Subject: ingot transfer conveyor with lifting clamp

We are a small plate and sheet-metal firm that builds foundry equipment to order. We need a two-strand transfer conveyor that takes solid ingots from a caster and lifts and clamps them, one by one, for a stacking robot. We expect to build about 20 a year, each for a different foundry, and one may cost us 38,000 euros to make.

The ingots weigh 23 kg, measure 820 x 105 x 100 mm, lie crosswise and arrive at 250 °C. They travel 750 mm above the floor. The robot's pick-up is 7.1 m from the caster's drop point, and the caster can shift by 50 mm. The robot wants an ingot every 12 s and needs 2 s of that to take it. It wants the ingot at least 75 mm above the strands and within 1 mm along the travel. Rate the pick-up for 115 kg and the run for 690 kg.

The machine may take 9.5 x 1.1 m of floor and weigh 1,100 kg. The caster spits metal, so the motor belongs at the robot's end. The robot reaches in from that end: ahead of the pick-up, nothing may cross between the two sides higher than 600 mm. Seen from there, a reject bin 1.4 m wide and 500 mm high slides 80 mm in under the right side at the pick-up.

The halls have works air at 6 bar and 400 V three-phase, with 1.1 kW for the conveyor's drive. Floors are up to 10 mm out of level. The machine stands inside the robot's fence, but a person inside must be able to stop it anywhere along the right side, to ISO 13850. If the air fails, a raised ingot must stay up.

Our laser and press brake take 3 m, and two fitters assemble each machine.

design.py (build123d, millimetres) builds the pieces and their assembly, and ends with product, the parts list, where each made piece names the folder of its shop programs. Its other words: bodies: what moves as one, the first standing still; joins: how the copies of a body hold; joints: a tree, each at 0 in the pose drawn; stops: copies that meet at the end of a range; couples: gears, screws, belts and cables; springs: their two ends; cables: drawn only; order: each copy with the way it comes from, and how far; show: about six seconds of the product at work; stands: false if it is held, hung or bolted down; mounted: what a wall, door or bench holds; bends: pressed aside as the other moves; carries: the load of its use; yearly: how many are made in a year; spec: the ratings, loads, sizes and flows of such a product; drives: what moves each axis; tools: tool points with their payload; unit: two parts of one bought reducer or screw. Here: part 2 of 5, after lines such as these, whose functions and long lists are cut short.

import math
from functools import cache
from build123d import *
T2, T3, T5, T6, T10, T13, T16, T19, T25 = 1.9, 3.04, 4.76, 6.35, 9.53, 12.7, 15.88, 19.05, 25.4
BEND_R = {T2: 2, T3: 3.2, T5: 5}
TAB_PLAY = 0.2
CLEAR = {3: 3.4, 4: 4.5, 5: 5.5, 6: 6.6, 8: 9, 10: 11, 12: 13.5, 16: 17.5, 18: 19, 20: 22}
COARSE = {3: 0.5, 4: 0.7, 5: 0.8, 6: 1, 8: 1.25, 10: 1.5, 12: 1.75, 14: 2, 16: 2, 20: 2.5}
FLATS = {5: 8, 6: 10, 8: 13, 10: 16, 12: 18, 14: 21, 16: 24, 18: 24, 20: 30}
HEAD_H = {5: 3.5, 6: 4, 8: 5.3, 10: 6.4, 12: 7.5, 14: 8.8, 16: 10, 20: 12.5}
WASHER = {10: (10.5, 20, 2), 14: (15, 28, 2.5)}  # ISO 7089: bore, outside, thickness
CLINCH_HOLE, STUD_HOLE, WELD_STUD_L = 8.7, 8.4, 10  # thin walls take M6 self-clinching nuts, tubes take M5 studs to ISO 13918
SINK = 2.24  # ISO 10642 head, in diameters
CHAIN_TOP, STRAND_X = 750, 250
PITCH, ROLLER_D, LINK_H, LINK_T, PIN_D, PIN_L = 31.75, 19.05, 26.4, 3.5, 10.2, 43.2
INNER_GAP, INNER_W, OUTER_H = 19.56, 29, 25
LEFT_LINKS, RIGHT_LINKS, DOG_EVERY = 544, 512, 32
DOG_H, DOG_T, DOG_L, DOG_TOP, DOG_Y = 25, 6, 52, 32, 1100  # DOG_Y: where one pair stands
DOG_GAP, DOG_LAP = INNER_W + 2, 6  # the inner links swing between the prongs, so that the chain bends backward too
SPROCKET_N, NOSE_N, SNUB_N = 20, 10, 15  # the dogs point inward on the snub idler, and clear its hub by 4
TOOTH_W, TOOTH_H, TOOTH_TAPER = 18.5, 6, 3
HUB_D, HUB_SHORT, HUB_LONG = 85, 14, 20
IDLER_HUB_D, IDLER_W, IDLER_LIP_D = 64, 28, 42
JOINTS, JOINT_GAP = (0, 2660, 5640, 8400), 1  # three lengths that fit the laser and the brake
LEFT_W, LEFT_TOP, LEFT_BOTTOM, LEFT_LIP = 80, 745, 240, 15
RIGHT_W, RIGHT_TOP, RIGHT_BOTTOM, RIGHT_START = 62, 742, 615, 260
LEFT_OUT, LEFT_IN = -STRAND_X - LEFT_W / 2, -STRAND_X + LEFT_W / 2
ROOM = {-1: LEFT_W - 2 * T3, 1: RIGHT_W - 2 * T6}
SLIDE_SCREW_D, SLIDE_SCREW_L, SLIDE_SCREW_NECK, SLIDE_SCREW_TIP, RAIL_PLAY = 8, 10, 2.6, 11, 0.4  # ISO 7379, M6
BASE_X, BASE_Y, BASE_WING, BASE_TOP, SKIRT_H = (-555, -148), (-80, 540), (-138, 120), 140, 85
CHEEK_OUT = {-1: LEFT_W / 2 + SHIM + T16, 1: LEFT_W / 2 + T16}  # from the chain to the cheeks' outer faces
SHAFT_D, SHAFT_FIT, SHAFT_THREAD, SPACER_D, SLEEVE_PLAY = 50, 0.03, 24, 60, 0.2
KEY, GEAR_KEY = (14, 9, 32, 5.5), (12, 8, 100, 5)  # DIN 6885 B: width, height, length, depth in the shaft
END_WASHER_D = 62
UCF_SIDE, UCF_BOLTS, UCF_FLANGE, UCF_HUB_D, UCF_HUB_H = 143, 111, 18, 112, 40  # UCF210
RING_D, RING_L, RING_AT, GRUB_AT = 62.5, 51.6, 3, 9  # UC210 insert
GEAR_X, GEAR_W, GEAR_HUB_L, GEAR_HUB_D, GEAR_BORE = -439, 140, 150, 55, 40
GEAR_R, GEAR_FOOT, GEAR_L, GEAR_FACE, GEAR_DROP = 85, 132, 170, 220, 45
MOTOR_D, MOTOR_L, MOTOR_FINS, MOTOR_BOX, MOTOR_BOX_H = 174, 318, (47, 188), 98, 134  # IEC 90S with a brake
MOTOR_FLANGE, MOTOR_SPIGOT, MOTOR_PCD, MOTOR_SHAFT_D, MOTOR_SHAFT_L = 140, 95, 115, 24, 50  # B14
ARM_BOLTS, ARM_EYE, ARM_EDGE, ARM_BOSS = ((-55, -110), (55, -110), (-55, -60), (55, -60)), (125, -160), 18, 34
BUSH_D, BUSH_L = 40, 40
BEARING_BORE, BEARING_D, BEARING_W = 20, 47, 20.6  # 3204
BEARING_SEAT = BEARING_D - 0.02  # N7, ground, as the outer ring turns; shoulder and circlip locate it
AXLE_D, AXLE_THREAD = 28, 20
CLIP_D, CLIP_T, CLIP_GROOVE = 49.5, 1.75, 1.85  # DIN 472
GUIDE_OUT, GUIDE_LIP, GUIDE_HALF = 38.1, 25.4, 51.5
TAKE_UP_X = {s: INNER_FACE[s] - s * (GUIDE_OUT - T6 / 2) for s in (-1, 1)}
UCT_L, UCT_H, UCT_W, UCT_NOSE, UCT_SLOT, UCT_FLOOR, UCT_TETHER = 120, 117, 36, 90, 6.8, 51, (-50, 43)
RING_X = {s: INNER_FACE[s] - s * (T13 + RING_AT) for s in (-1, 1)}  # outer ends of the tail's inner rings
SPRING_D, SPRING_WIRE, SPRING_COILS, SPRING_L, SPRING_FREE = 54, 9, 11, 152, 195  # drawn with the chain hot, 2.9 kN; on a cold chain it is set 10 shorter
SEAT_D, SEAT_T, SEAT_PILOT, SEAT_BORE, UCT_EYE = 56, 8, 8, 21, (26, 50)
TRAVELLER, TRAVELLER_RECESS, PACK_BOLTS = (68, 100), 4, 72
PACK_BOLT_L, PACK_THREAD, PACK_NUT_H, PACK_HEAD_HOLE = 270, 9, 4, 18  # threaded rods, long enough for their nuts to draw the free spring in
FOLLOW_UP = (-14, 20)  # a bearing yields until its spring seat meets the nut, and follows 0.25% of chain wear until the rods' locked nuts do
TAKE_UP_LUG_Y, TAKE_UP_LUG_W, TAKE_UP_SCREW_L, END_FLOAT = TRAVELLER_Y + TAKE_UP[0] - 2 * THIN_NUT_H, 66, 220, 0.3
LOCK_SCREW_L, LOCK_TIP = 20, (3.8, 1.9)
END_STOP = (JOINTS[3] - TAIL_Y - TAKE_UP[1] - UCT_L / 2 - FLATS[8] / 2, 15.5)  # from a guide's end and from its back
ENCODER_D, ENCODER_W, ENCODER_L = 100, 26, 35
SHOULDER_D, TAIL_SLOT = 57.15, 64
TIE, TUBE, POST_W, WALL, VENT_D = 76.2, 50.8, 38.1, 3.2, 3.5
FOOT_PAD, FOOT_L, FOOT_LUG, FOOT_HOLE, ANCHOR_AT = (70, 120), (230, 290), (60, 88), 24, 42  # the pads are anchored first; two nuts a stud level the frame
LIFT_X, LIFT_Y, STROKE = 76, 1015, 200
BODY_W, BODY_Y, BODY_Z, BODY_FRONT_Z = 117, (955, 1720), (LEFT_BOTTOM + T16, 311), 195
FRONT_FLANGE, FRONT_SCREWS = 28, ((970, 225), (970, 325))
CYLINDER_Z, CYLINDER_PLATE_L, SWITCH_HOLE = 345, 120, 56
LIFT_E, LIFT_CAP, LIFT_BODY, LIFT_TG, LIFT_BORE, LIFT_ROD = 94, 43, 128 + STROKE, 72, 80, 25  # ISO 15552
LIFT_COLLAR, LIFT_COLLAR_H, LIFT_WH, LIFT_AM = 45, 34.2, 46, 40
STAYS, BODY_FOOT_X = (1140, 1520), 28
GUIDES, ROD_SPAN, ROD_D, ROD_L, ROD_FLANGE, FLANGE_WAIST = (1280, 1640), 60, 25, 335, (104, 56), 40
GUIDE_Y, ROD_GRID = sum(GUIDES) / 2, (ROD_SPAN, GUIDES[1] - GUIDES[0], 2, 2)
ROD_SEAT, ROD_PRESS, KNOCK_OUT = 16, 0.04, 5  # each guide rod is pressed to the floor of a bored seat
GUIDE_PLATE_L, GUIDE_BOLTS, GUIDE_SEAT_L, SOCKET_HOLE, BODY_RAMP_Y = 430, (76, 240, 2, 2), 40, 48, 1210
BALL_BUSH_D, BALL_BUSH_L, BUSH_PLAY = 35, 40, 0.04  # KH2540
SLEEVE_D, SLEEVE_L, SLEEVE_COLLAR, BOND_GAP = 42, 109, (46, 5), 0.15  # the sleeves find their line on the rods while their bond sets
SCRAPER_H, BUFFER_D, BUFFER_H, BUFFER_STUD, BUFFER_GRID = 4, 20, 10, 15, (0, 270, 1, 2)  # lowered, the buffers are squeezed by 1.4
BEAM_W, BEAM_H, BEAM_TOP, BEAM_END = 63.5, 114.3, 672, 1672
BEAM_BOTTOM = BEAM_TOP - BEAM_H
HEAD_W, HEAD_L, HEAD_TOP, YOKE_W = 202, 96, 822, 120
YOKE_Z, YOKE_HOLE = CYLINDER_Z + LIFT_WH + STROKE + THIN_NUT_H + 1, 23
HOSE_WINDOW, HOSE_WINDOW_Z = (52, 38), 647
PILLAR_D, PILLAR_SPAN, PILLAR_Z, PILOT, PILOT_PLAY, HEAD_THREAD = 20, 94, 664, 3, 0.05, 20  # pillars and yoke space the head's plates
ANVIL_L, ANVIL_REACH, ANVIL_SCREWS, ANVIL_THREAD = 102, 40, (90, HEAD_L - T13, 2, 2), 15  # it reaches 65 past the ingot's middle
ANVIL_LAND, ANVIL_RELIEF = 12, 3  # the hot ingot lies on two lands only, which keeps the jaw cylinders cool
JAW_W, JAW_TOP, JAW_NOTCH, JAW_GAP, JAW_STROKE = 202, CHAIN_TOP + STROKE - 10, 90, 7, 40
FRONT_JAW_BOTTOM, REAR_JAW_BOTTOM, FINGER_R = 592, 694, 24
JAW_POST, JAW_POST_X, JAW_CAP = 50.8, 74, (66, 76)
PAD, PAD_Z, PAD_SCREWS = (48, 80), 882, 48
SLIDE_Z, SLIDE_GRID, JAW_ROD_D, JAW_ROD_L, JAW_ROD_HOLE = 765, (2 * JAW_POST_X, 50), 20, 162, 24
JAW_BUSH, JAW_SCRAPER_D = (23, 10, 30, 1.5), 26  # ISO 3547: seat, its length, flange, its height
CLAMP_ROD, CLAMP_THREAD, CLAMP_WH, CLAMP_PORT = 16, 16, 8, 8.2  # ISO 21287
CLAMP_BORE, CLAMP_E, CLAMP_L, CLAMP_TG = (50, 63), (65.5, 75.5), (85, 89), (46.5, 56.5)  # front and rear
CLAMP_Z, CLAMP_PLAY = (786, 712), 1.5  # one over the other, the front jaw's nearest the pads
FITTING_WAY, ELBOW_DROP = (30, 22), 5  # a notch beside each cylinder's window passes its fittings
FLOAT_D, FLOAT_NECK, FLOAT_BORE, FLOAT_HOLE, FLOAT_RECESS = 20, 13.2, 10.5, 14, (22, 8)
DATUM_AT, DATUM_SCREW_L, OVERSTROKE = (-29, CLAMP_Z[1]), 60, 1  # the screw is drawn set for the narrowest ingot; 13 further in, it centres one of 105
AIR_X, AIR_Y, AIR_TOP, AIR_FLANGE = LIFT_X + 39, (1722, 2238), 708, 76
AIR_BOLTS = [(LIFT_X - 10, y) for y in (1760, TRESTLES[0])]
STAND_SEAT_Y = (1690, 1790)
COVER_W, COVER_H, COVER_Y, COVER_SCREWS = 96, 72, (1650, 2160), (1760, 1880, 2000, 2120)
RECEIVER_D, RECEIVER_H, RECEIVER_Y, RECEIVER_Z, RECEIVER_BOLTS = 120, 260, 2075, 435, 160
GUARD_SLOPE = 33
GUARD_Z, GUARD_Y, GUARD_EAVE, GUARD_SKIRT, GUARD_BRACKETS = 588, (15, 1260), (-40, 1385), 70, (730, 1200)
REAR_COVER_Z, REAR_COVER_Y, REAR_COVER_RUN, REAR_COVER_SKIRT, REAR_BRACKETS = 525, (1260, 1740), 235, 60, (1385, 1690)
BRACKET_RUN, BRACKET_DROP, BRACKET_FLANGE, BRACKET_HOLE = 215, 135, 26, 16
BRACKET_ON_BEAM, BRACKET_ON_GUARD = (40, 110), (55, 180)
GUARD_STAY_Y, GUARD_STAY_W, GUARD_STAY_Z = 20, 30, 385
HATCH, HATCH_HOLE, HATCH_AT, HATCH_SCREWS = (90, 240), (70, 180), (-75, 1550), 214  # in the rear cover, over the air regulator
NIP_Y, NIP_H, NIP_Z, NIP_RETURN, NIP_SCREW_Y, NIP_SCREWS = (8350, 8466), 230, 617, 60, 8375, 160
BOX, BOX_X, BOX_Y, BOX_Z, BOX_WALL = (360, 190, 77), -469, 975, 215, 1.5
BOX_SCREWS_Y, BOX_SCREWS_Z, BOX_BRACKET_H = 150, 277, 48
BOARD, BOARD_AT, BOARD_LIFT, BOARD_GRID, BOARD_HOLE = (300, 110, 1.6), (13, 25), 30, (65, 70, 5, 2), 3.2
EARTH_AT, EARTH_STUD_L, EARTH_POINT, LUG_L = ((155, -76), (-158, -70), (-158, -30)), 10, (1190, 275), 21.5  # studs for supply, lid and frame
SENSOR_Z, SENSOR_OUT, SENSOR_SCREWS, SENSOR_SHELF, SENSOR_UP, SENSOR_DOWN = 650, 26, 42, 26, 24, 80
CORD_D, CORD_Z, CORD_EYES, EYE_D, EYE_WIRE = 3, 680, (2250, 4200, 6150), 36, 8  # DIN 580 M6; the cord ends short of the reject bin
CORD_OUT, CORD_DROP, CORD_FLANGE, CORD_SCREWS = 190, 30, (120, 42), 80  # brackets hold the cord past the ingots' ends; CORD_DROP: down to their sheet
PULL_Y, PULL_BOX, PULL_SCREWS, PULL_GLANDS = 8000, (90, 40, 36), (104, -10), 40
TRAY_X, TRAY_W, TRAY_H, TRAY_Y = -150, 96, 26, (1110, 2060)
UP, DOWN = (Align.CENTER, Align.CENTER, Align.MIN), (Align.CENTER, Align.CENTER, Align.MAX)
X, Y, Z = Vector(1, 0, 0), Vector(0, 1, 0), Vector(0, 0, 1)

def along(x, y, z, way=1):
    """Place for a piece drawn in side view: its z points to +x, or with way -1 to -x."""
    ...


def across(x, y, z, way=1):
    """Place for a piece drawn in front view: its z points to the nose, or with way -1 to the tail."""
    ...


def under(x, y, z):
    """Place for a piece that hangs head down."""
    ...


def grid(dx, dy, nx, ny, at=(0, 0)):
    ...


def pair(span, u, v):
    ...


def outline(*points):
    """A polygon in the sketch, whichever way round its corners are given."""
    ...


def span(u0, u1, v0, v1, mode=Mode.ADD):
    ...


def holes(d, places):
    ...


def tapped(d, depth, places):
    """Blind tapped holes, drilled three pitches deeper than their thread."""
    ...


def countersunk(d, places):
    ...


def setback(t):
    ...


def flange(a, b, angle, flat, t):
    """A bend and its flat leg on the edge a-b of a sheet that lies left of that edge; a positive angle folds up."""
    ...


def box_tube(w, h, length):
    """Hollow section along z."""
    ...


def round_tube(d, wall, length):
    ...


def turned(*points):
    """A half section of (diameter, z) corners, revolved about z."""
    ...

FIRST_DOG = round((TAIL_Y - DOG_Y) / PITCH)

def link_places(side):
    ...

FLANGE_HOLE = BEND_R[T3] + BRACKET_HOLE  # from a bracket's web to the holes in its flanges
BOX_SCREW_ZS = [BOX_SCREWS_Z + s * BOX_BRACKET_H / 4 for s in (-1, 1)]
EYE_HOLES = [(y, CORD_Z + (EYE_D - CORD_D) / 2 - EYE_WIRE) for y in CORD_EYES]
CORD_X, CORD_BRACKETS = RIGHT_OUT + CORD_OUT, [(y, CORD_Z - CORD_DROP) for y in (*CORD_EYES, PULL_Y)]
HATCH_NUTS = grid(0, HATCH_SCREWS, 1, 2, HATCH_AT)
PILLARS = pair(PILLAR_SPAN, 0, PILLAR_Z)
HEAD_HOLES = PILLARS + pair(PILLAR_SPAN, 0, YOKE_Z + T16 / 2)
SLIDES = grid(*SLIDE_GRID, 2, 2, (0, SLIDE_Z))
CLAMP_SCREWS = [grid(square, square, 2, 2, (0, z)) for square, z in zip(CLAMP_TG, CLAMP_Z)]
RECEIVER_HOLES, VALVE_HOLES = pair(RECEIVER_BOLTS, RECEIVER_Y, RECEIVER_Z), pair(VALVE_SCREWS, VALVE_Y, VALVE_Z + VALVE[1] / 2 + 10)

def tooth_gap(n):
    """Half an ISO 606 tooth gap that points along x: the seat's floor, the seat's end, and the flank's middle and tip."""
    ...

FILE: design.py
def wheel_blank(n, hub, low, high):
    """Half section of a chain wheel from its hub's lower face round to the upper one, as (diameter, z)."""
    tips, w = PITCH / math.sin(math.pi / n) + 2 * TOOTH_H, TOOTH_W / 2
    return [(hub - 2, low), (hub, low + 1), (hub, -w), (tips - 4 * TOOTH_H, -w), (tips, TOOTH_TAPER - w),
            (tips, w - TOOTH_TAPER), (tips - 4 * TOOTH_H, w), (hub, w), (hub, high - 1), (hub - 2, high)]


def cut_teeth(n):
    floor, seat, flank, tip = tooth_gap(n)
    other = lambda p: Vector(p.X, -p.Y)
    with BuildSketch(mode=Mode.PRIVATE) as gap:
        with BuildLine():
            ThreePointArc(seat, floor, other(seat))
            ThreePointArc(other(seat), other(flank), other(tip))
            Polyline(other(tip), other(tip) + X * TOOTH_H, tip + X * TOOTH_H, tip)
            ThreePointArc(tip, flank, seat)
        make_face()
    extrude(Sketch([gap.face().rotate(Axis.Z, k * 360 / n) for k in range(n)]), TOOTH_W, both=True, mode=Mode.SUBTRACT)


def bore(d, low, high, lead=1):
    """A bore with its lead-ins, from the top down."""
    return [(d + 2 * lead, high), (d, high - lead), (d, low + lead), (d + 2 * lead, low)]


KEYWAY_TOP = SHAFT_D / 2 + 3.8  # DIN 6885
IDLER_BORE = [(BEARING_D + 1, IDLER_W / 2), (BEARING_SEAT, IDLER_W / 2 - 0.5), (BEARING_SEAT, -BEARING_W / 2), (IDLER_LIP_D, -BEARING_W / 2), (IDLER_LIP_D, -IDLER_W / 2)]


def make_sprocket():
    with BuildPart() as wheel:
        add(turned(*wheel_blank(SPROCKET_N, HUB_D, -HUB_SHORT, HUB_LONG), *bore(SHAFT_D, -HUB_SHORT, HUB_LONG)))
        cut_teeth(SPROCKET_N)
        Box(KEYWAY_TOP, KEY[0], 4 * HUB_LONG, align=(Align.MIN, Align.CENTER, Align.CENTER), mode=Mode.SUBTRACT)
    return wheel.part


def idler(n):
    with BuildPart() as wheel:
        add(turned(*wheel_blank(n, IDLER_HUB_D, -IDLER_W / 2, IDLER_W / 2), *IDLER_BORE))
        cut_teeth(n)
        with Locations((0, 0, BEARING_W / 2)):
            Cylinder(CLIP_D / 2, CLIP_GROOVE, align=UP, mode=Mode.SUBTRACT)
    return wheel.part


def make_nose_idler():
    return idler(NOSE_N)


def make_snub_idler():
    return idler(SNUB_N)


def axle_profile(side):
    half, seat = ROOM[side] / 2, BEARING_BORE - 0.02
    return [(AXLE_D - 1, -half), (AXLE_D, 0.5 - half), (AXLE_D, -BEARING_W / 2), (seat, -BEARING_W / 2), (seat, half - 1.2), (seat - 2, half - 0.2)]


def axle(side):
    profile = axle_profile(side)
    low, high = profile[0][1], profile[-1][1]
    with BuildPart() as pin:
        add(turned((0, low), *profile, (0, high)))
        Hole(round(12 - COARSE[12], 1) / 2)
        tapped(12, AXLE_THREAD, [Pos(0, 0, high), under(0, 0, low)])
    return pin.part


def make_left_axle():
    return axle(-1)


def make_right_axle():
    return axle(1)


def sleeve(d, inside, length):
    return turned((d, 0), (d, length), *bore(inside + SLEEVE_PLAY, 0, length, 0.5))


def make_left_axle_sleeve():
    return sleeve(AXLE_D, BEARING_BORE, (ROOM[-1] - BEARING_W) / 2)


def make_right_axle_sleeve():
    return sleeve(AXLE_D, BEARING_BORE, (ROOM[1] - BEARING_W) / 2)


def make_long_spacer():
    return sleeve(SPACER_D, SHAFT_D, CHEEK_OUT[-1] + RING_AT - HUB_SHORT)


def make_head_spacer():
    return sleeve(SPACER_D, SHAFT_D, CHEEK_OUT[1] + RING_AT - HUB_LONG)


def make_middle_spacer():
    return sleeve(SPACER_D, SHAFT_D, LEFT_W / 2 + T13 + RING_AT - HUB_LONG)


def make_short_spacer():
    return sleeve(SPACER_D, SHAFT_D, RIGHT_W / 2 + T13 + RING_AT - HUB_LONG)


# Both shafts are drawn with their z as the conveyor's x, and their keyways toward +x
SEAT, GEAR_SEAT, GEAR_SHOULDER, TAIL_END = SHAFT_D - SHAFT_FIT, GEAR_BORE - SHAFT_FIT, GEAR_X + GEAR_HUB_L / 2, STRAND_X + HUB_SHORT - 1
HEAD_ENDS = (GEAR_X - GEAR_HUB_L / 2 + 1, round(LEFT_IN + T16 + RING_AT + RING_L + 3))
HEAD_PROFILE = [(GEAR_SEAT - 2, HEAD_ENDS[0]), (GEAR_SEAT, HEAD_ENDS[0] + 1), (GEAR_SEAT, GEAR_SHOULDER), (SEAT - 2, GEAR_SHOULDER),
                (SEAT, GEAR_SHOULDER + 1), (SEAT, HEAD_ENDS[1] - 1), (SEAT - 2, HEAD_ENDS[1])]
TAIL_SHOULDERS = (RING_X[-1] + RING_L + ENCODER_L, RING_X[1] - RING_L)
TAIL_PROFILE = [(SEAT - 2, -TAIL_END), (SEAT, 1 - TAIL_END), (SEAT, TAIL_SHOULDERS[0]), (SHOULDER_D, TAIL_SHOULDERS[0]),
                (SHOULDER_D, TAIL_SHOULDERS[1]), (SEAT, TAIL_SHOULDERS[1]), (SEAT, TAIL_END - 1), (SEAT - 2, TAIL_END)]
KEY_X = STRAND_X + HUB_SHORT - KEY[2] / 2


def keyway(key, d, at):
    with BuildSketch(Plane((d / 2 - key[3], 0, at), x_dir=Z, z_dir=X), mode=Mode.PRIVATE) as slot:
        SlotCenterToCenter(key[2], key[0])
    extrude(slot.sketch, key[1], mode=Mode.SUBTRACT)


def make_head_shaft():
    with BuildPart() as shaft:
        add(turned((0, HEAD_ENDS[0]), *HEAD_PROFILE, (0, HEAD_ENDS[1])))
        keyway(KEY, SHAFT_D, -KEY_X)
        keyway(GEAR_KEY, GEAR_BORE, GEAR_X)
        tapped(10, SHAFT_THREAD, [under(0, 0, HEAD_ENDS[0]), Pos(0, 0, HEAD_ENDS[1])])
    return shaft.part


def make_tail_shaft():
    with BuildPart() as shaft:
        add(turned((0, -TAIL_END), *TAIL_PROFILE, (0, TAIL_END)))
        for s in (-1, 1):
            keyway(KEY, SHAFT_D, s * KEY_X)
        tapped(10, SHAFT_THREAD, [under(0, 0, -TAIL_END), Pos(0, 0, TAIL_END)])
    return shaft.part


def make_end_washer():
    """Bears on a keyed hub; the shaft ends 1 short, so that the hub is drawn tight."""
    with BuildPart() as washer:
        Cylinder(END_WASHER_D / 2, T6, align=UP)
        countersunk(10, [(0, 0, T6)])
    return washer.part


def make_torque_arm():
    with BuildPart() as arm:
        with BuildSketch() as face:
            (u0, v0), (u1, v1), (u, v), e = ARM_BOLTS[0], ARM_BOLTS[-1], ARM_EYE, ARM_EDGE
            outline((u0 - e, v0 - e), (u - ARM_BOSS, v - ARM_BOSS), (u + ARM_BOSS, v - ARM_BOSS), (u + ARM_BOSS, v + ARM_BOSS), (u1 + e, v1 + e), (u0 - e, v1 + e))
            fillet(face.vertices(), 15)
            holes(CLEAR[10], ARM_BOLTS)
            holes(BUSH_D, [ARM_EYE])
        extrude(amount=T13)
    return arm.part


# ---------------------------------------------------------------- take-up

def make_take_up_guide():
    """An angle that stands on the beam by its long leg; its lip runs in the bearing's slot."""
    length = JOINTS[3] - TAKE_UP_LUG_Y
    with BuildPart() as guide:
        with BuildSketch():
            outline((0, 0), (GUIDE_OUT, 0), (GUIDE_OUT, T6), (T6, T6), (T6, GUIDE_LIP), (0, GUIDE_LIP))
        extrude(amount=length)
        with Locations(*[along(0, END_STOP[1], z) for z in (END_STOP[0], length - END_STOP[0])]):
            Hole(8 / 2)  # M8 for the end stop, at both ends so that one guide suits all four places
    return guide.part


LOCK_SCREW = along(GUIDE_OUT - T6 / 2 + 20 / 2 + LOCK_SCREW_L, 0, T19 / 2)  # its brass tip bears on the M20 screw


def make_take_up_lug():
    with BuildPart() as lug:
        with BuildSketch() as face:
            span(0, TAKE_UP_LUG_W, -GUIDE_HALF - GUIDE_LIP - T6, GUIDE_HALF + GUIDE_LIP + T6)
            chamfer(face.vertices().group_by(Axis.X)[-1], 20)
            holes(20.5, [(GUIDE_OUT - T6 / 2, 0)])
            holes(PACK_HEAD_HOLE, grid(0, PACK_BOLTS, 1, 2, (GUIDE_OUT - T6 / 2, 0)))
        extrude(amount=T19)
        with Locations(LOCK_SCREW):
            Cylinder(4, 2.5 * LOCK_SCREW_L, mode=Mode.SUBTRACT)  # M8
    return lug.part


SEAT_PILOT_D, SEAT_TOP = SPRING_D - 2 * SPRING_WIRE - 1, SEAT_T + SPRING_L + FOLLOW_UP[0]
SEAT_PROFILE = [(UCT_EYE[0] - 1.2, -SEAT_PILOT), (UCT_EYE[0] - 0.2, 0.5 - SEAT_PILOT), (UCT_EYE[0] - 0.2, 0), (SEAT_D, 0), (SEAT_D, SEAT_T),
                (SEAT_PILOT_D, SEAT_T), (SEAT_PILOT_D, SEAT_TOP - 1), (SEAT_PILOT_D - 2, SEAT_TOP)]


def make_spring_seat():
    return turned(*SEAT_PROFILE, *bore(SEAT_BORE, -SEAT_PILOT, SEAT_TOP, 0.5))


def make_travelling_nut():
    """Its edge runs along the beam, which keeps it from turning; the spring stands in its recess."""
    with BuildPart() as nut:
        with BuildSketch():
            RectangleRounded(*TRAVELLER, 6)
            holes(20, [(0, 0)])  # M20
            holes(CLEAR[8], grid(0, PACK_BOLTS, 1, 2))
        extrude(amount=T25)
        with Locations((0, 0, T25)):
            Cylinder(SPRING_D / 2 + 0.5, TRAVELLER_RECESS, align=DOWN, mode=Mode.SUBTRACT)
    return nut.part


def make_take_up_spring():
    return round_tube(SPRING_D, SPRING_WIRE, SPRING_L)  # the coils are drawn as their envelope


# ---------------------------------------------------------------- lift

def make_body_side():
    with BuildPart() as side:
        with BuildSketch():
            step = BODY_Y[0] + CYLINDER_PLATE_L
            outline((BODY_Y[0], BODY_FRONT_Z), (step - 50, BODY_FRONT_Z), (step + 10, BODY_Z[0]), (BODY_Y[1], BODY_Z[0]), (BODY_Y[1], BODY_Z[1]),
                    (BODY_RAMP_Y, BODY_Z[1]), (step, CYLINDER_Z), (BODY_Y[0], CYLINDER_Z))
            holes(SWITCH_HOLE, [(LIFT_Y, CYLINDER_Z + (STROKE - LIFT_BODY) / 2)])  # to set the upper cylinder switch
            holes(6, FRONT_SCREWS)  # M6
        extrude(amount=T6)
    return side.part


def make_body_front():
    """Screwed to the right side; with it off, the lift cylinder slides out forward."""
    edge, top = BODY_W / 2 - BEND_R[T3], CYLINDER_Z + T19
    with BuildPart() as front:
        with BuildSketch():
            span(-BODY_W / 2, edge, BODY_FRONT_Z, top)
        extrude(amount=T3)
        add(flange((edge, BODY_FRONT_Z), (edge, top), -90, FRONT_FLANGE, T3))
        with Locations(*[along(BODY_W / 2, z, BODY_Y[0] - BEND_R[T3] - y) for y, z in FRONT_SCREWS]):
            Cylinder(CLEAR[6] / 2, T3, align=UP, mode=Mode.SUBTRACT)
    return front.part


def make_cylinder_plate():
    with BuildPart() as plate:
        with BuildSketch():
            Rectangle(BODY_W, CYLINDER_PLATE_L)
            with Locations((0, -CYLINDER_PLATE_L / 2)):
                SlotCenterToCenter(CYLINDER_PLATE_L, LIFT_COLLAR + 0.5, rotation=90, mode=Mode.SUBTRACT)  # ISO 15552 collar
        extrude(amount=T10)
        countersunk(10, [(x, y, T10) for x, y in grid(LIFT_TG, LIFT_TG, 2, 2)])
    return plate.part


def make_guide_plate():
    """Holds all four sleeves, and is bolted on, so that no weld pulls its seats."""
    with BuildPart() as plate:
        with BuildSketch():
            Rectangle(BODY_W + 2 * T6, GUIDE_PLATE_L)
            holes(SLEEVE_D, grid(*ROD_GRID))
            holes(CLEAR[10], grid(*GUIDE_BOLTS))
            holes(SOCKET_HOLE, [(BODY_FOOT_X, STAYS[1] - GUIDE_Y)])  # to reach a foot's upper nut
        extrude(amount=T19)
    return plate.part


def make_guide_seat():
    with BuildPart() as seat:
        with BuildSketch():
            Rectangle(BODY_W - 2 * T6, GUIDE_SEAT_L)
            holes(10, pair(GUIDE_BOLTS[0], 0, 0))  # M10
        extrude(amount=T13)
    return seat.part


def make_body_sole():
    with BuildPart() as sole:
        with BuildSketch():
            Rectangle(BODY_W + 2 * T6, FOOT_LUG[0])
            holes(FOOT_HOLE, [(BODY_FOOT_X, 0)])
        extrude(amount=T13)
    return sole.part


def make_stand_seat():
    with BuildPart() as seat:
        with BuildSketch():
            span(-BODY_W / 2 - T6, BODY_W / 2 + T6, 0, STAND_SEAT_Y[1] - STAND_SEAT_Y[0])
            holes(10, [(AIR_BOLTS[0][0] - LIFT_X, AIR_BOLTS[0][1] - STAND_SEAT_Y[0])])  # M10
        extrude(amount=T13)
    return seat.part


STAY_L = LIFT_X - BODY_W / 2 - LEFT_IN - T6


def make_body_stay():
    return box_tube(TUBE, TUBE, STAY_L)


SLEEVE_PROFILE = [(SLEEVE_D - BOND_GAP - 2, -SLEEVE_L), (SLEEVE_D - BOND_GAP, 1 - SLEEVE_L), (SLEEVE_D - BOND_GAP, 0), (SLEEVE_COLLAR[0], 0), SLEEVE_COLLAR]
BALL_BUSH_ZS = (SLEEVE_COLLAR[1] - SCRAPER_H - BALL_BUSH_L, -SLEEVE_L)
NIPPLE = across(0, (BOND_GAP - SLEEVE_D) / 2, (sum(BALL_BUSH_ZS) + BALL_BUSH_L) / 2)


def make_guide_sleeve():
    """Holds two ball bushes, with a grease room between them."""
    with BuildPart() as housing:
        add(turned(*SLEEVE_PROFILE, *bore(BALL_BUSH_D, -SLEEVE_L, SLEEVE_COLLAR[1], 0.5)))
        with Locations(NIPPLE):
            Cylinder(6 / 2, SLEEVE_D / 2, mode=Mode.SUBTRACT)  # M6
    return housing.part


def rod_profile(d, length, play):
    """Ground bar; the end above z = 0 is pressed into its seat."""
    end, shank, seat = ROD_SEAT - length, d - play, d + ROD_PRESS
    return [(shank - 2, end), (shank, end + 2), (shank, -1), (seat, 0), (seat, ROD_SEAT - 1), (seat - 1, ROD_SEAT)]


def guide_rod(d, length, play):
    return turned((0, ROD_SEAT - length), *rod_profile(d, length, play), (0, ROD_SEAT))


def make_lift_guide_rod():
    return guide_rod(ROD_D, ROD_L, 0)


def make_jaw_rod():
    return guide_rod(JAW_ROD_D, JAW_ROD_L, BUSH_PLAY)


def rod_seats(d, places):
    """Bored seats in a plate's lower face, each with a hole that vents it and takes a drift."""
    with Locations(*places):
        Cylinder(d / 2, ROD_SEAT, align=UP, mode=Mode.SUBTRACT)
        Hole(KNOCK_OUT / 2)


BEAM_START = LIFT_Y + HEAD_L / 2 + T10


def make_carriage_beam():
    return box_tube(BEAM_W, BEAM_H, BEAM_END - BEAM_START)


def cut_flange_holes():
    """Where beam and head meet: four bolts and a window for the hoses."""
    with BuildSketch(mode=Mode.PRIVATE) as openings:
        with Locations(*HEAD_HOLES):
            Circle(CLEAR[8] / 2)
        with Locations((0, HOSE_WINDOW_Z)):
            RectangleRounded(*HOSE_WINDOW, 6)
    extrude(openings.sketch, T13, mode=Mode.SUBTRACT)


def make_beam_flange():
    with BuildPart() as plate:
        with BuildSketch():
            span(-YOKE_W / 2, YOKE_W / 2, BEAM_BOTTOM, PILLAR_Z + (YOKE_W - PILLAR_SPAN) / 2)
            holes(round(SINK * 8) + 1, CLAMP_SCREWS[1][::2])  # the datum cylinder's lower screws pass its top edge
        extrude(amount=T10)
        cut_flange_holes()
    return plate.part


def make_beam_cap():
    with BuildPart() as cap:
        with BuildSketch():
            RectangleRounded(BEAM_W - WALL, BEAM_H - WALL, 1.5 * WALL)
            holes(32, [(0, HOSE_WINDOW_Z - BEAM_TOP + BEAM_H / 2)])  # M32 x 1.5, for the hoses' gland
        extrude(amount=T10)
    return cap.part


def make_rod_flange():
    """Holds all four rods, so that their seats are bored in one setting."""
    with BuildPart() as plate:
        with BuildSketch():
            with GridLocations(0, ROD_GRID[1], 1, 2):
                RectangleRounded(*ROD_FLANGE, 8)
            Rectangle(FLANGE_WAIST, ROD_GRID[1])
            holes(6, grid(*BUFFER_GRID))  # M6, for the buffers
        extrude(amount=T19)
        rod_seats(ROD_D, grid(*ROD_GRID))
    return plate.part


def head_plate(n, bottom, window, notch):
    """Carries jaw cylinder n by its nose; the other one's tail lies in the window, and its fittings pass the notch. Its z = 0 is the inner face."""
    with BuildPart() as plate:
        with BuildSketch():
            span(-HEAD_W / 2, HEAD_W / 2, YOKE_Z, HEAD_TOP)
            span(-YOKE_W / 2, YOKE_W / 2, bottom, YOKE_Z)
            for w, h, at in (window, notch):
                with Locations(at):
                    RectangleRounded(w, h, 5, mode=Mode.SUBTRACT)
            holes(CLEAR[20], [(0, CLAMP_Z[n])])
            holes(JAW_BUSH[0], SLIDES)
        extrude(amount=T13)
        with Locations(*[(*p, JAW_BUSH[1]) for p in SLIDES]):
            Cylinder(JAW_SCRAPER_D / 2, T13, align=UP, mode=Mode.SUBTRACT)
        with Locations(*PILLARS):
            Cylinder(PILLAR_D / 2, PILOT, align=UP, mode=Mode.SUBTRACT)
        countersunk(8, [(*p, T13) for p in CLAMP_SCREWS[n]])
        tapped(5, ANVIL_THREAD, [across(x, y, T13 / 2, -1) for x, y in pair(ANVIL_SCREWS[0], 0, HEAD_TOP)])
    return plate.part


def make_head_plate():
    side, z, (wide, deep) = CLAMP_E[1] + CLAMP_PLAY, CLAMP_Z[1], FITTING_WAY
    with BuildPart() as plate:
        add(head_plate(0, FRONT_JAW_BOTTOM, window=(side, side, (0, z)), notch=(wide, 2 * deep, (0, z - side / 2))))
        countersunk(8, [(*p, T13) for p in HEAD_HOLES])
    return plate.part

def make_rear_head_plate():
    """Its window is open at the top, where the anvil bridges it."""
    side, z, (wide, deep) = CLAMP_E[0] + CLAMP_PLAY, CLAMP_Z[0], FITTING_WAY
    with BuildPart() as plate:
        add(head_plate(1, BEAM_BOTTOM, window=(side, 2 * side, (0, z + side / 2)), notch=(2 * deep, wide, (-side / 2, z - ELBOW_DROP))))
        cut_flange_holes()
    return plate.part


PILLAR_END = HEAD_L / 2 - T13 + PILOT
PILLAR_PROFILE = [(PILLAR_D - PILOT_PLAY - less, z) for less, z in ((1, -PILLAR_END), (0, 0.5 - PILLAR_END), (0, PILLAR_END - 0.5), (1, PILLAR_END))]


def make_head_pillar():
    with BuildPart() as pillar:
        add(turned((0, -PILLAR_END), *PILLAR_PROFILE, (0, PILLAR_END)))
        tapped(8, HEAD_THREAD, [Pos(0, 0, PILLAR_END), under(0, 0, -PILLAR_END)])
    return pillar.part


def make_head_side():
    with BuildPart() as side:
        with BuildSketch():
            span(T13 + TAB_PLAY - HEAD_L / 2, HEAD_L / 2 - T13 - TAB_PLAY, YOKE_Z + T25, HEAD_TOP)
        extrude(amount=T6)
    return side.part


def make_yoke(stock=0):
    """Ground to the pillars' length between the plates. The piston rod finds its line in the wide hole with the carriage lowered; then two nuts clamp it."""
    half = HEAD_L / 2 - T13 + stock
    with BuildPart() as yoke:
        with BuildSketch():
            Rectangle(YOKE_W, 2 * half)
            holes(YOKE_HOLE, [(0, 0)])
        extrude(amount=T16)
        tapped(8, HEAD_THREAD, [across(x, y, T16 / 2, -s) for s in (-1, 1) for x, y in pair(PILLAR_SPAN, 0, s * half)])
    return yoke.part


RELIEF_W = JAW_W + ANVIL_REACH - 2 * ANVIL_LAND


def make_anvil():
    """It also roofs the jaws' slides against scale."""
    with BuildPart() as anvil:
        with BuildSketch():
            with Locations((-ANVIL_REACH / 2, 0)):
                RectangleRounded(JAW_W + ANVIL_REACH, ANVIL_L, 4)
        extrude(amount=T13)
        with Locations((-ANVIL_REACH / 2, 0, T13)):
            Box(RELIEF_W, ANVIL_L, ANVIL_RELIEF, align=DOWN, mode=Mode.SUBTRACT)
        countersunk(5, [(*p, T13 - ANVIL_RELIEF) for p in grid(*ANVIL_SCREWS)])
    return anvil.part


def jaw_plate(n, bottom, corner, datum):
    """Two fingers and a web. Its own rods are pressed in on one diagonal; the other jaw's pass on the other."""
    dx, dz = SLIDE_GRID[0] / 2, SLIDE_GRID[1] / 2
    with BuildPart() as jaw:
        with BuildSketch() as face:
            span(-JAW_W / 2, JAW_W / 2, bottom, JAW_TOP - (0 if corner else T10))
            with Locations((0, JAW_TOP)):
                RectangleRounded(JAW_NOTCH, 2 * (JAW_TOP - HEAD_TOP - T13), 12, mode=Mode.SUBTRACT)
            if corner:
                fillet(face.vertices().group_by(Axis.Y)[-1], corner)
            holes(JAW_ROD_HOLE, [(s * dx, SLIDE_Z + s * dz) for s in (-1, 1)])
            holes(FLOAT_HOLE, [(0, CLAMP_Z[n])])
            holes(8, grid(2 * JAW_POST_X, PAD_SCREWS, 2, 2, (0, PAD_Z)))  # M8
            holes(10, datum)  # M10
        extrude(amount=T19)
        rod_seats(JAW_ROD_D, [(-s * dx, SLIDE_Z + s * dz) for s in (-1, 1)])
        with Locations((0, CLAMP_Z[n], T19)):
            Cylinder(FLOAT_RECESS[0] / 2, FLOAT_RECESS[1], align=DOWN, mode=Mode.SUBTRACT)
    return jaw.part


def make_front_jaw():
    return jaw_plate(0, FRONT_JAW_BOTTOM + T10, 0, [])


def make_rear_jaw():
    return jaw_plate(1, REAR_JAW_BOTTOM, FINGER_R, [DATUM_AT])


def make_jaw_post():
    """Stiffens a front finger and houses the end of a rod of the rear jaw."""
    with BuildPart() as post:
        add(box_tube(JAW_POST, JAW_POST, JAW_TOP - FRONT_JAW_BOTTOM - 2 * T10))
        with Locations(*[across(0, JAW_POST / 2, SLIDE_Z - FRONT_JAW_BOTTOM - T10 + s * SLIDE_GRID[1] / 2, -1) for s in (-1, 1)]):
            Cylinder(JAW_ROD_HOLE / 2, 2 * WALL, align=DOWN, mode=Mode.SUBTRACT)
    return post.part


def make_jaw_cap():
    with BuildPart() as cap:
        with BuildSketch():
            RectangleRounded(*JAW_CAP, 6)
        extrude(amount=T10)
    return cap.part


def make_wear_pad():
    with BuildPart() as pad:
        with BuildSketch():
            RectangleRounded(*PAD, 8)
        extrude(amount=T16)
        countersunk(8, [(x, y, T16) for x, y in grid(0, PAD_SCREWS, 1, 2)])
    return pad.part


FLOAT_BACK, FLOAT_WEB = T13 + JAW_GAP - CLAMP_WH, T19 - FLOAT_RECESS[1]
FLOAT_PROFILE = [(FLOAT_D, 0), (FLOAT_D, FLOAT_BACK), (FLOAT_NECK, FLOAT_BACK), (FLOAT_NECK, FLOAT_BACK + FLOAT_WEB - 1), (FLOAT_NECK - 1, FLOAT_BACK + FLOAT_WEB - 0.5)]


def make_rod_sleeve():
    """Joins a jaw to its piston rod; the neck's play lets the rod find its line before the screw is tightened."""
    return turned((FLOAT_BORE, 0), *FLOAT_PROFILE, (FLOAT_BORE, FLOAT_PROFILE[-1][1]))


# ---------------------------------------------------------------- folded covers and brackets

def make_air_stand():
    """Drawn in side view; both flanges fold to the left."""
    low, high, flat = BODY_Z[0] + setback(T5), AIR_TOP - setback(T5), AIR_FLANGE - setback(T5)
    (y0, y1) = AIR_Y
    with BuildPart() as stand:
        with BuildSketch():
            outline((y0, low), (y1, low), (y1, RECEIVER_Z), (COVER_Y[1], high - AIR_FLANGE), (COVER_Y[1], high), (y0, high))
            holes(CLINCH_HOLE, RECEIVER_HOLES + VALVE_HOLES)
        extrude(amount=T5)
        add([flange((y0, low), (y1, low), -90, flat, T5), flange((COVER_Y[1], high), (y0, high), -90, flat, T5)])
        with Locations(*[across(y, BODY_Z[0], x - AIR_X) for x, y in AIR_BOLTS]):
            Cylinder(CLEAR[10] / 2, T5, align=DOWN, mode=Mode.SUBTRACT)
        with Locations(*[across(y, AIR_TOP, LIFT_X - AIR_X, -1) for y in COVER_SCREWS]):
            Cylinder(CLINCH_HOLE / 2, T5, align=DOWN, mode=Mode.SUBTRACT)
    return stand.part


def make_stand_pad():
    with BuildPart() as pad:
        with BuildSketch():
            Rectangle(TUBE, TUBE)
            holes(10, [(0, 0)])  # M10
        extrude(amount=BODY_Z[0] - LEFT_BOTTOM)
    return pad.part


def make_grey_cover():
    half, (y0, y1) = COVER_W / 2 - setback(T2), COVER_Y
    with BuildPart() as cover:
        with BuildSketch():
            span(-half, half, y0, y1)
            holes(CLEAR[6], [(0, y) for y in COVER_SCREWS])
        extrude(amount=T2)
        add([flange(a, b, -90, COVER_H - setback(T2), T2) for a, b in (((half, y0), (half, y1)), ((-half, y1), (-half, y0)))])
    return cover.part


def roof(ridge, eave, run, skirt, brackets):
    """A sloping sheet drawn flat from its upper edge at x = 0, with a skirt that hangs plumb."""
    with BuildPart() as sheet:
        with BuildSketch():
            outline((0, ridge[0]), (0, ridge[1]), (-run, eave[1]), (-run, eave[0]))
            holes(CLEAR[6], [(-at, y + FLANGE_HOLE) for y in brackets for at in BRACKET_ON_GUARD])
        extrude(amount=T2)
        add(flange((-run, eave[1]), (-run, eave[0]), GUARD_SLOPE - 90, skirt, T2))
    return sheet.part


def roof_place(z):
    return Location((LEFT_OUT, 0, z), (0, -GUARD_SLOPE, 0))


def make_drive_guard():
    slope = math.radians(GUARD_SLOPE)
    run = (LEFT_OUT - BASE_X[0] - BEND_R[T2] * (1 - math.sin(slope))) / math.cos(slope)  # the skirt lies on the pedestal's upright
    with BuildPart() as guard:
        add(roof(GUARD_Y, GUARD_EAVE, run, GUARD_SKIRT, GUARD_BRACKETS))
        with Locations(roof_place(GUARD_Z).inverse() * along(BASE_X[0], GUARD_STAY_Y, GUARD_STAY_Z)):
            Cylinder(CLEAR[6] / 2, 4 * T2, mode=Mode.SUBTRACT)
    return guard.part


def make_rear_cover():
    with BuildPart() as cover:
        add(roof(REAR_COVER_Y, REAR_COVER_Y, REAR_COVER_RUN, REAR_COVER_SKIRT, REAR_BRACKETS))
        with BuildSketch():
            with Locations(HATCH_AT):
                RectangleRounded(*HATCH_HOLE, 8)
            with Locations(*HATCH_NUTS):
                Circle(CLINCH_HOLE / 2)
        extrude(amount=T2, mode=Mode.SUBTRACT)
    return cover.part


def make_hatch():
    with BuildPart() as hatch:
        with BuildSketch():
            RectangleRounded(*HATCH, 8)
            holes(CLEAR[6], grid(0, HATCH_SCREWS, 1, 2))
        extrude(amount=T2)
    return hatch.part


def make_guard_bracket():
    """A gusset with one flange on the beam and one, folded the other way, under the guard."""
    slope, back = Vector(-1, 0).rotate(Axis.Z, GUARD_SLOPE), setback(T3)
    up = slope.rotate(Axis.Z, -90)
    near, far = slope * BRACKET_FLANGE - up * back, slope * BRACKET_RUN - up * back
    with BuildPart() as bracket:
        with BuildSketch():
            outline((-back, near.Y), (near.X, near.Y), (far.X, far.Y), (far.X, -BRACKET_DROP), (-back, -BRACKET_DROP))
        extrude(amount=T3)
        add([flange((-back, -BRACKET_DROP), (-back, near.Y), 90, BRACKET_FLANGE, T3), flange(near, far, -90, BRACKET_FLANGE, T3)])
        with Locations(*[Plane(slope * at - Z * FLANGE_HOLE, z_dir=up) for at in BRACKET_ON_GUARD]):
            Cylinder(CLINCH_HOLE / 2, T3, align=DOWN, mode=Mode.SUBTRACT)
        with Locations(*[along(0, -drop, T3 + FLANGE_HOLE) for drop in BRACKET_ON_BEAM]):
            Cylinder(CLEAR[6] / 2, T3, align=DOWN, mode=Mode.SUBTRACT)
    return bracket.part


def make_box_bracket():
    near, far, half = -setback(T3), BOX_X - LEFT_OUT + setback(T3), BOX_BRACKET_H / 2
    with BuildPart() as bracket:
        with BuildSketch():
            span(far, near, -half, half)
        extrude(amount=T3)
        add([flange((near, -half), (near, half), 90, BRACKET_FLANGE, T3), flange((far, half), (far, -half), -90, BRACKET_FLANGE, T3)])
        with Locations(*[along(0, z - BOX_SCREWS_Z, T3 + FLANGE_HOLE) for z in BOX_SCREW_ZS]):
            Cylinder(CLEAR[6] / 2, T3, align=DOWN, mode=Mode.SUBTRACT)
        with Locations(*[along(BOX_X - LEFT_OUT, z - BOX_SCREWS_Z, -FLANGE_HOLE, -1) for z in BOX_SCREW_ZS]):
            Cylinder(CLINCH_HOLE / 2, T3, align=DOWN, mode=Mode.SUBTRACT)
    return bracket.part


def make_nip_guard():
    end = NIP_Y[1] - NIP_SCREW_Y - setback(T2)
    with BuildPart() as guard:
        with BuildSketch() as face:
            span(NIP_Y[0] - NIP_SCREW_Y, end, -NIP_H / 2, NIP_H / 2)
            fillet(face.vertices().group_by(Axis.X)[0], 8)
            holes(CLEAR[6], grid(0, NIP_SCREWS, 1, 2))
        extrude(amount=T2)
        add(flange((end, -NIP_H / 2), (end, NIP_H / 2), -90, NIP_RETURN, T2))
    return guard.part


def make_sensor_bracket():
    half, high = SENSOR_SCREWS / 2 + 10, SENSOR_SHELF - setback(T3)
    with BuildPart() as bracket:
        with BuildSketch():
            span(-half, half, -12, high)
            holes(CLEAR[6], pair(SENSOR_SCREWS, 0, 0))
        extrude(amount=T3)
        add(flange((half, high), (-half, high), 90, SENSOR_OUT + 12, T3))
        with Locations(across(0, SENSOR_SHELF, SENSOR_OUT, -1)):
            Cylinder(CLEAR[18] / 2, T3, align=DOWN, mode=Mode.SUBTRACT)
    return bracket.part


def make_cord_bracket():
    """Carries an eye of the cord or its switch; it is tapped for both, so that one bracket suits all four places."""
    near, far, half = setback(T5), CORD_OUT - setback(T5), CORD_FLANGE[0] / 2
    with BuildPart() as bracket:
        with BuildSketch():
            span(near, far, -half, half)
        extrude(amount=T5)
        add([flange((near, half), (near, -half), -90, BRACKET_FLANGE, T5), flange((far, -half), (far, half), 90, CORD_FLANGE[1], T5)])
        with Locations(*[along(0, *p) for p in pair(CORD_SCREWS, 0, -BEND_R[T5] - BRACKET_HOLE)]):
            Cylinder(CLEAR[6] / 2, T5, align=UP, mode=Mode.SUBTRACT)
        with Locations(along(CORD_OUT, 0, EYE_HOLES[0][1] - CORD_BRACKETS[0][1])):
            Cylinder(6 / 2, T5, align=DOWN, mode=Mode.SUBTRACT)  # M6
        with Locations(*[along(CORD_OUT, *p) for p in pair(PULL_SCREWS[0], 0, CORD_DROP + PULL_SCREWS[1])]):
            Cylinder(4 / 2, T5, align=DOWN, mode=Mode.SUBTRACT)  # M4
    return bracket.part


def make_cable_tray():
    half, (y0, y1) = TRAY_W / 2 - setback(T2), TRAY_Y
    with BuildPart() as tray:
        with BuildSketch():
            span(-half, half, y0, y1)
            holes(STUD_HOLE, [(0, y) for y in STAYS])
        extrude(amount=T2)
        add([flange(a, b, 90, TRAY_H - setback(T2), T2) for a, b in (((half, y0), (half, y1)), ((-half, y1), (-half, y0)))])
    return tray.part


def make_field_board():
    with BuildPart() as board:
        with BuildSketch():
            Rectangle(*BOARD[:2])
            holes(BOARD_HOLE, grid(*BOARD_GRID))
        extrude(amount=BOARD[2])
    return board.part


# ---------------------------------------------------------------- standard parts

def hexagon(flats, height, z=0):
    with BuildSketch(Plane.XY.offset(z), mode=Mode.PRIVATE) as face:
        RegularPolygon(flats / 2, 6, major_radius=False)
    extrude(face.sketch, height)


@cache
def make_bolt(d, length):  # ISO 4017
    with BuildPart() as bolt:
        hexagon(FLATS[d], HEAD_H[d])
        Cylinder(d / 2, length, align=DOWN)
    return bolt.part


def socket_screw(d, length, head, key):
    top = head[-1][1]
    with BuildPart() as screw:
        add(turned((0, -length), (d, -length), *head, (0, top)))
        with BuildSketch(Plane.XY.offset(top)):
            RegularPolygon(key / 2, 6, major_radius=False)
        extrude(amount=-0.35 * d, mode=Mode.SUBTRACT)
    return screw.part


@cache
def make_sunk_screw(d, length):  # ISO 10642
    return socket_screw(d, length, [(d, (1 - SINK) * d / 2), (SINK * d, 0)], d / 2 + 1)


@cache
def make_button_screw(d, length):  # ISO 7380
    return socket_screw(d, length, [(d, 0), (1.75 * d, 0), (1.6 * d, 0.22 * d), (0.9 * d, 0.55 * d)], d / 2 + 1)


def make_cap_screw(d, length):  # ISO 4762
    return socket_screw(d, length, [(d, 0), (1.5 * d + 1, 0), (1.5 * d + 1, d)], 0.75 * d)


def make_slide_screw():  # ISO 7379; the shoulder's end is z = 0
    neck = [(6, -SLIDE_SCREW_NECK), (4.6, -SLIDE_SCREW_NECK), (4.6, 0)]
    return socket_screw(6, SLIDE_SCREW_TIP, [*neck, (SLIDE_SCREW_D, 0), (SLIDE_SCREW_D, SLIDE_SCREW_L), (13, SLIDE_SCREW_L), (13, SLIDE_SCREW_L + 5.5)], 4)


def make_cord_eye():  # DIN 580 M6
    with BuildPart() as bolt:
        add(turned((0, -13), (6, -13), (6, 0), (20, 0), (20, 2.7), (4.5, 6), (0, 6)))
        with Locations(across(0, 0, EYE_D / 2)):
            Torus((EYE_D - EYE_WIRE) / 2, EYE_WIRE / 2)
    return bolt.part


def make_grease_nipple():  # DIN 71412 A, M6
    with BuildPart() as nipple:
        add(turned((2, -5.5), (6, -5.5), (6, 3), (4.5, 5), (6.5, 7.5), (4, 10), (2, 10)))
        hexagon(7, 3)
        Hole(1)
    return nipple.part


def make_grub_screw():  # ISO 4026 M8x8
    return socket_screw(8, 8, [(8, 0)], 4)


def make_lock_screw():
    with BuildPart() as screw:
        add(socket_screw(8, LOCK_SCREW_L - LOCK_TIP[1], [(8, 0)], 4))
        with Locations((0, 0, -LOCK_SCREW_L)):
            Cylinder(LOCK_TIP[0] / 2, LOCK_TIP[1], align=UP)
    return screw.part


def make_pan_screw():  # ISO 7045 M3x6
    return turned((0, -6), (3, -6), (3, 0), (5.6, 0), (5.6, 1.1), (3.2, 2.4), (0, 2.4))


@cache
def make_nut(d, height):  # ISO 4032, ISO 4035
    with BuildPart() as nut:
        hexagon(FLATS[d], height)
        Hole(d / 2)
    return nut.part


@cache
def make_flange_nut(d):  # DIN 6923
    with BuildPart() as nut:
        Cylinder(1.18 * d, 1, align=UP)
        hexagon(FLATS[d], d)
        Hole(d / 2)
    return nut.part


@cache
def make_clinch_nut():
    return turned((6, -0.9), (CLINCH_HOLE, -0.9), (CLINCH_HOLE, 0), (11, 0), (11, 4), (6, 4))


def make_washer(d):
    inside, outside, t = WASHER[d]
    return round_tube(outside, (outside - inside) / 2, t)


def make_threaded_rod(length, d=20):  # DIN 976
    return turned((0, -length), (d, -length), (d, 0), (0, 0))


def make_weld_stud():
    return turned((0, 0), (6.5, 0), (6.5, 1), (5, 1), (5, WELD_STUD_L), (0, WELD_STUD_L))


def make_earth_lug():
    with BuildPart() as lug:
        with BuildSketch():
            Circle(6)
            span(-1.7, 1.7, 0, LUG_L - 7)
            holes(6.4, [(0, 0)])
        extrude(amount=0.8)
        with Locations(across(0, LUG_L, 2.5)):
            Cylinder(2.45, 10.5, align=UP)
    return lug.part


def make_floor_anchor():
    with BuildPart() as anchor:  # drawn down to the floor
        add(turned((0, 0), (12, 0), (12, T10), (24, T10), (24, T10 + 2.5), (12, T10 + 2.5), (12, 32), (0, 32)))
        hexagon(FLATS[12], 10.8, T10 + 2.5)
    return anchor.part


def make_key(size):  # DIN 6885 B
    with BuildPart() as key:
        Box(size[2], size[0], size[1], align=UP)
    return key.part


GLAND_H = {12: 22, 16: 25, 20: 28, 32: 31}


def make_gland(d):
    flats, inside = d + 3 + (d >= 20), 0.56 * d
    with BuildPart() as gland:
        add(turned((0, -8), (d, -8), (d, 0), (0.8 * flats, 0.5), (0.8 * flats, 5.5), (1.12 * flats, 5.5), (1.12 * flats, GLAND_H[d] - 6), (0.8 * flats, GLAND_H[d]), (0, GLAND_H[d])))
        hexagon(flats, 3.5)
        Hole(inside / 2)
    return gland.part


def make_circlip():  # DIN 472
    with BuildPart() as ring:
        with BuildSketch():
            Circle(CLIP_D / 2)
            holes(CLIP_D - 7, [(0, -0.9)])
            span(-3.6, 3.6, -CLIP_D, 0, Mode.SUBTRACT)
        extrude(amount=CLIP_T)
    return ring.part


# ---------------------------------------------------------------- bought units

def inner_link():
    with BuildPart() as link:
        with BuildSketch(Plane.XY.offset(INNER_GAP / 2), Plane.XY.offset(-INNER_W / 2)):
            SlotCenterToCenter(PITCH, LINK_H)
        extrude(amount=(INNER_W - INNER_GAP) / 2)
        with GridLocations(PITCH, 0, 2, 1):
            Cylinder(ROLLER_D / 2, INNER_GAP)
    return link.part


def outer_link():
    with BuildPart() as link:
        with BuildSketch(Plane.XY.offset(INNER_W / 2)):
            SlotCenterToCenter(PITCH, OUTER_H)
        extrude(amount=LINK_T)
        with Locations(*[(x, 0, PIN_L / 2) for x, _ in pair(PITCH, 0, 0)]):
            Cylinder(PIN_D / 2, 1.5 * LINK_T, align=DOWN)  # the pins' riveted ends
        mirror(about=Plane.XY)
    return link.part


def dog():
    """Two prongs, one welded over the edge of each plate of an outer link; inner links, teeth and rails pass between them."""
    foot, top = OUTER_H / 2, LINK_H / 2 + DOG_H
    with BuildPart() as prongs:
        with BuildSketch(Plane.XY.offset(DOG_GAP / 2)):
            outline((-DOG_L / 2, foot), (DOG_L / 2, foot), (DOG_TOP - DOG_L / 2, top), (-DOG_L / 2, top))
        extrude(amount=DOG_T)
        with BuildSketch(Plane.XY.offset(INNER_W / 2 + LINK_T)):
            span(-PITCH / 2, PITCH / 2, foot - DOG_LAP, foot)
        extrude(amount=(DOG_GAP - INNER_W) / 2 + DOG_T - LINK_T)
        mirror(about=Plane.XY)
    return prongs.part


def make_chain(side):
    kinds = outer_link().solids(), inner_link().solids()
    first, *others = [solid.moved(place) for n, place in enumerate(link_places(side), FIRST_DOG) for solid in kinds[n % 2]]
    return Part([first.fuse(*others, glue=True).solid()])


def make_dogs(side):
    prongs = dog().solids()
    return Part([prong.moved(place) for place in link_places(side)[FIRST_DOG % DOG_EVERY::DOG_EVERY] for prong in prongs])


def make_flange_bearing():
    with BuildPart() as housing:
        with BuildSketch():
            RectangleRounded(UCF_SIDE, UCF_SIDE, (UCF_SIDE - UCF_BOLTS) / 2)
            holes(16, grid(UCF_BOLTS, UCF_BOLTS, 2, 2))
        extrude(amount=UCF_FLANGE)
        Cone(UCF_HUB_D / 2, UCF_HUB_D / 2 - 4, UCF_HUB_H, align=UP)
        with Locations(across(0, 0, UCF_HUB_H - 12, -1)):
            Cylinder(4, UCF_HUB_D / 2 + 12, align=UP)  # grease nipple
        Hole(RING_D / 2 + 0.05)
    return housing.part


GRUB_PLACE = across(0, SEAT / 2 + 8, RING_L - GRUB_AT, -1)


def make_inner_ring():
    with BuildPart() as ring:
        add(round_tube(RING_D, (RING_D - SHAFT_D) / 2, RING_L))
        with Locations(GRUB_PLACE):
            Cylinder(4, 12, align=DOWN, mode=Mode.SUBTRACT)
    return ring.part


PACK_HOLES = [along(-UCT_L / 2, s * PACK_BOLTS / 2, 0, -1) for s in (-1, 1)]


def make_take_up_bearing():
    with BuildPart() as housing:
        Box(UCT_L, UCT_H, UCT_W)
        Cylinder(UCT_FLOOR, UCT_W + 2)
        with Locations(along(0, 0, 0, -1)):
            Cylinder(UCT_W / 2 - 1, UCT_NOSE, align=UP)
        with Locations(along(-UCT_NOSE, 0, 0)):
            Cylinder(UCT_EYE[0] / 2, UCT_EYE[1], align=UP, mode=Mode.SUBTRACT)
        with Locations(across(0, UCT_FLOOR, 0, -1), across(0, -UCT_FLOOR, 0)):
            Box(UCT_L, UCT_SLOT, UCT_H, align=UP, mode=Mode.SUBTRACT)
        Hole(RING_D / 2 + 0.05)
        tapped(6, 10, [(*UCT_TETHER, UCT_W / 2)])
        tapped(8, 12, PACK_HOLES)
    return housing.part


def make_idler_bearing():
    return round_tube(BEARING_D, (BEARING_D - AXLE_D) / 2 - 0.55, BEARING_W)


def make_idler_inner_ring():
    return round_tube(AXLE_D + 1, (AXLE_D + 1 - BEARING_BORE) / 2, BEARING_W)


TETHER_BACK = RING_X[-1] + RING_L - TAKE_UP_X[-1] - UCT_W / 2
TETHER_TOP, ENCODER_GLAND = 21 - TETHER_BACK, ENCODER_D / 2 + 18


def make_encoder():
    with BuildPart() as case:
        with Locations((0, 0, ENCODER_L / 2)):
            Cylinder(ENCODER_D / 2, ENCODER_W)
        with Locations(along(0, 0, ENCODER_L / 2, -1)):
            Cylinder(7, ENCODER_GLAND, align=UP)
        with BuildSketch(Plane.XY.offset(TETHER_TOP)):
            SlotCenterPoint(Vector(*UCT_TETHER) * 0.8, UCT_TETHER, 16)  # tether
        extrude(amount=-1)
        with Locations((*UCT_TETHER, TETHER_TOP)):
            Cylinder(6, TETHER_TOP + TETHER_BACK, align=DOWN)
            Hole(CLEAR[6] / 2)
        Hole(SPACER_D / 2 + 0.05)
    return case.part


def make_encoder_hub():
    return round_tube(SPACER_D, (SPACER_D - SHAFT_D) / 2, ENCODER_L)


MOTOR_BOLTS = [(p.position.X, p.position.Y) for p in PolarLocations(MOTOR_PCD / 2, 4, 45).locations]
WHEEL_D, WHEEL_Z, QUILL_D, QUILL_L, PINION_L = 2 * GEAR_R - 20, (-48, -18), 35, 60, 190
PINION_D, QUILL_NECK = 42, (14, GEAR_FACE - GEAR_L + 8.1)


def make_gearbox():
    with BuildPart() as case:
        with BuildSketch() as face:
            span(-GEAR_R, GEAR_L, -GEAR_FOOT, GEAR_R)
            fillet(face.vertices().group_by(Axis.Y)[-1], GEAR_R)
        extrude(amount=GEAR_W / 2, both=True)
        with BuildSketch() as room:
            span(8 - GEAR_R, GEAR_L - 8, 8 - GEAR_FOOT, GEAR_R - 8)
            fillet(room.vertices().group_by(Axis.Y)[-1], GEAR_R - 8)
        extrude(amount=GEAR_W / 2 - 20, both=True, mode=Mode.SUBTRACT)
        with Locations(along(GEAR_FACE, -GEAR_DROP, 0, -1)):
            Cylinder(MOTOR_FLANGE / 2, 10, align=UP)
            Cylinder(40, GEAR_FACE - GEAR_L + 4, align=UP)
            Cylinder(MOTOR_SPIGOT / 2, 3.5, align=UP, mode=Mode.SUBTRACT)
            Cylinder(QUILL_D / 2 + 0.05, GEAR_FACE / 2, align=UP, mode=Mode.SUBTRACT)
            Cylinder(PINION_D / 2 + 0.5, QUILL_NECK[0] + 0.1, align=UP, mode=Mode.SUBTRACT)
            with Locations(*MOTOR_BOLTS):
                Cylinder(CLEAR[8] / 2, 10, align=UP, mode=Mode.SUBTRACT)
        Hole(GEAR_HUB_D / 2 + 0.05)
        tapped(10, 14, [under(u, v, -GEAR_W / 2) for u, v in ARM_BOLTS])
    return case.part


def make_gearbox_output():
    with BuildPart() as hub:  # the stages' teeth aren't drawn
        Cylinder(GEAR_HUB_D / 2, GEAR_HUB_L)
        with Locations((0, 0, WHEEL_Z[0])):
            Cylinder(WHEEL_D / 2, WHEEL_Z[1] - WHEEL_Z[0], align=UP)
        Hole(GEAR_BORE / 2)
        Box(GEAR_BORE / 2 + 3.3, GEAR_KEY[0], GEAR_HUB_L, align=(Align.MIN, Align.CENTER, Align.CENTER), mode=Mode.SUBTRACT)
    return hub.part


def make_gearbox_input():
    with BuildPart() as quill:
        add(turned((MOTOR_SHAFT_D, 4), (PINION_D, 4), (PINION_D, QUILL_NECK[0]), (QUILL_D, QUILL_NECK[0]), (QUILL_D, QUILL_NECK[1]), (PINION_D, QUILL_NECK[1]),
                   (PINION_D, PINION_L / 2), (QUILL_D, PINION_L / 2), (QUILL_D, PINION_L), (0, PINION_L), (0, QUILL_L), (MOTOR_SHAFT_D, QUILL_L)))
        Box(8, MOTOR_SHAFT_D / 2 + 3.3, QUILL_L, align=(Align.CENTER, Align.MIN, Align.MIN), mode=Mode.SUBTRACT)
    return quill.part


MOTOR_ENTRY = (0, MOTOR_BOX_H - 26, -MOTOR_FINS[0] - MOTOR_BOX - 10)


def make_motor():
    with BuildPart() as housing:
        with BuildSketch(Plane.XY.offset(-MOTOR_FINS[0])):
            Circle(0.44 * MOTOR_D)
            with PolarLocations(0.45 * MOTOR_D, 36):
                Rectangle(0.1 * MOTOR_D, 3)
        extrude(amount=MOTOR_FINS[0] - MOTOR_FINS[1])
        Cylinder(MOTOR_FLANGE / 2, MOTOR_FINS[0], align=DOWN)
        Cylinder(MOTOR_SPIGOT / 2, 3, align=UP)
        with Locations((0, MOTOR_BOX_H, MOTOR_ENTRY[2])):
            Box(MOTOR_BOX, MOTOR_BOX_H - 0.4 * MOTOR_D, MOTOR_BOX, align=(Align.CENTER, Align.MAX, Align.MIN))
        with Locations(MOTOR_ENTRY):
            Cylinder(12, GLAND_H[20], align=DOWN)
        with Locations(*MOTOR_BOLTS):
            Cylinder(4, 14, align=DOWN, mode=Mode.SUBTRACT)
        Hole(MOTOR_SHAFT_D / 2 + 0.05)
    return housing.part


def make_motor_brake():
    return turned((30, -MOTOR_FINS[1]), (110, -MOTOR_FINS[1]), (110, -MOTOR_FINS[1] - 55), (30, -MOTOR_FINS[1] - 55))
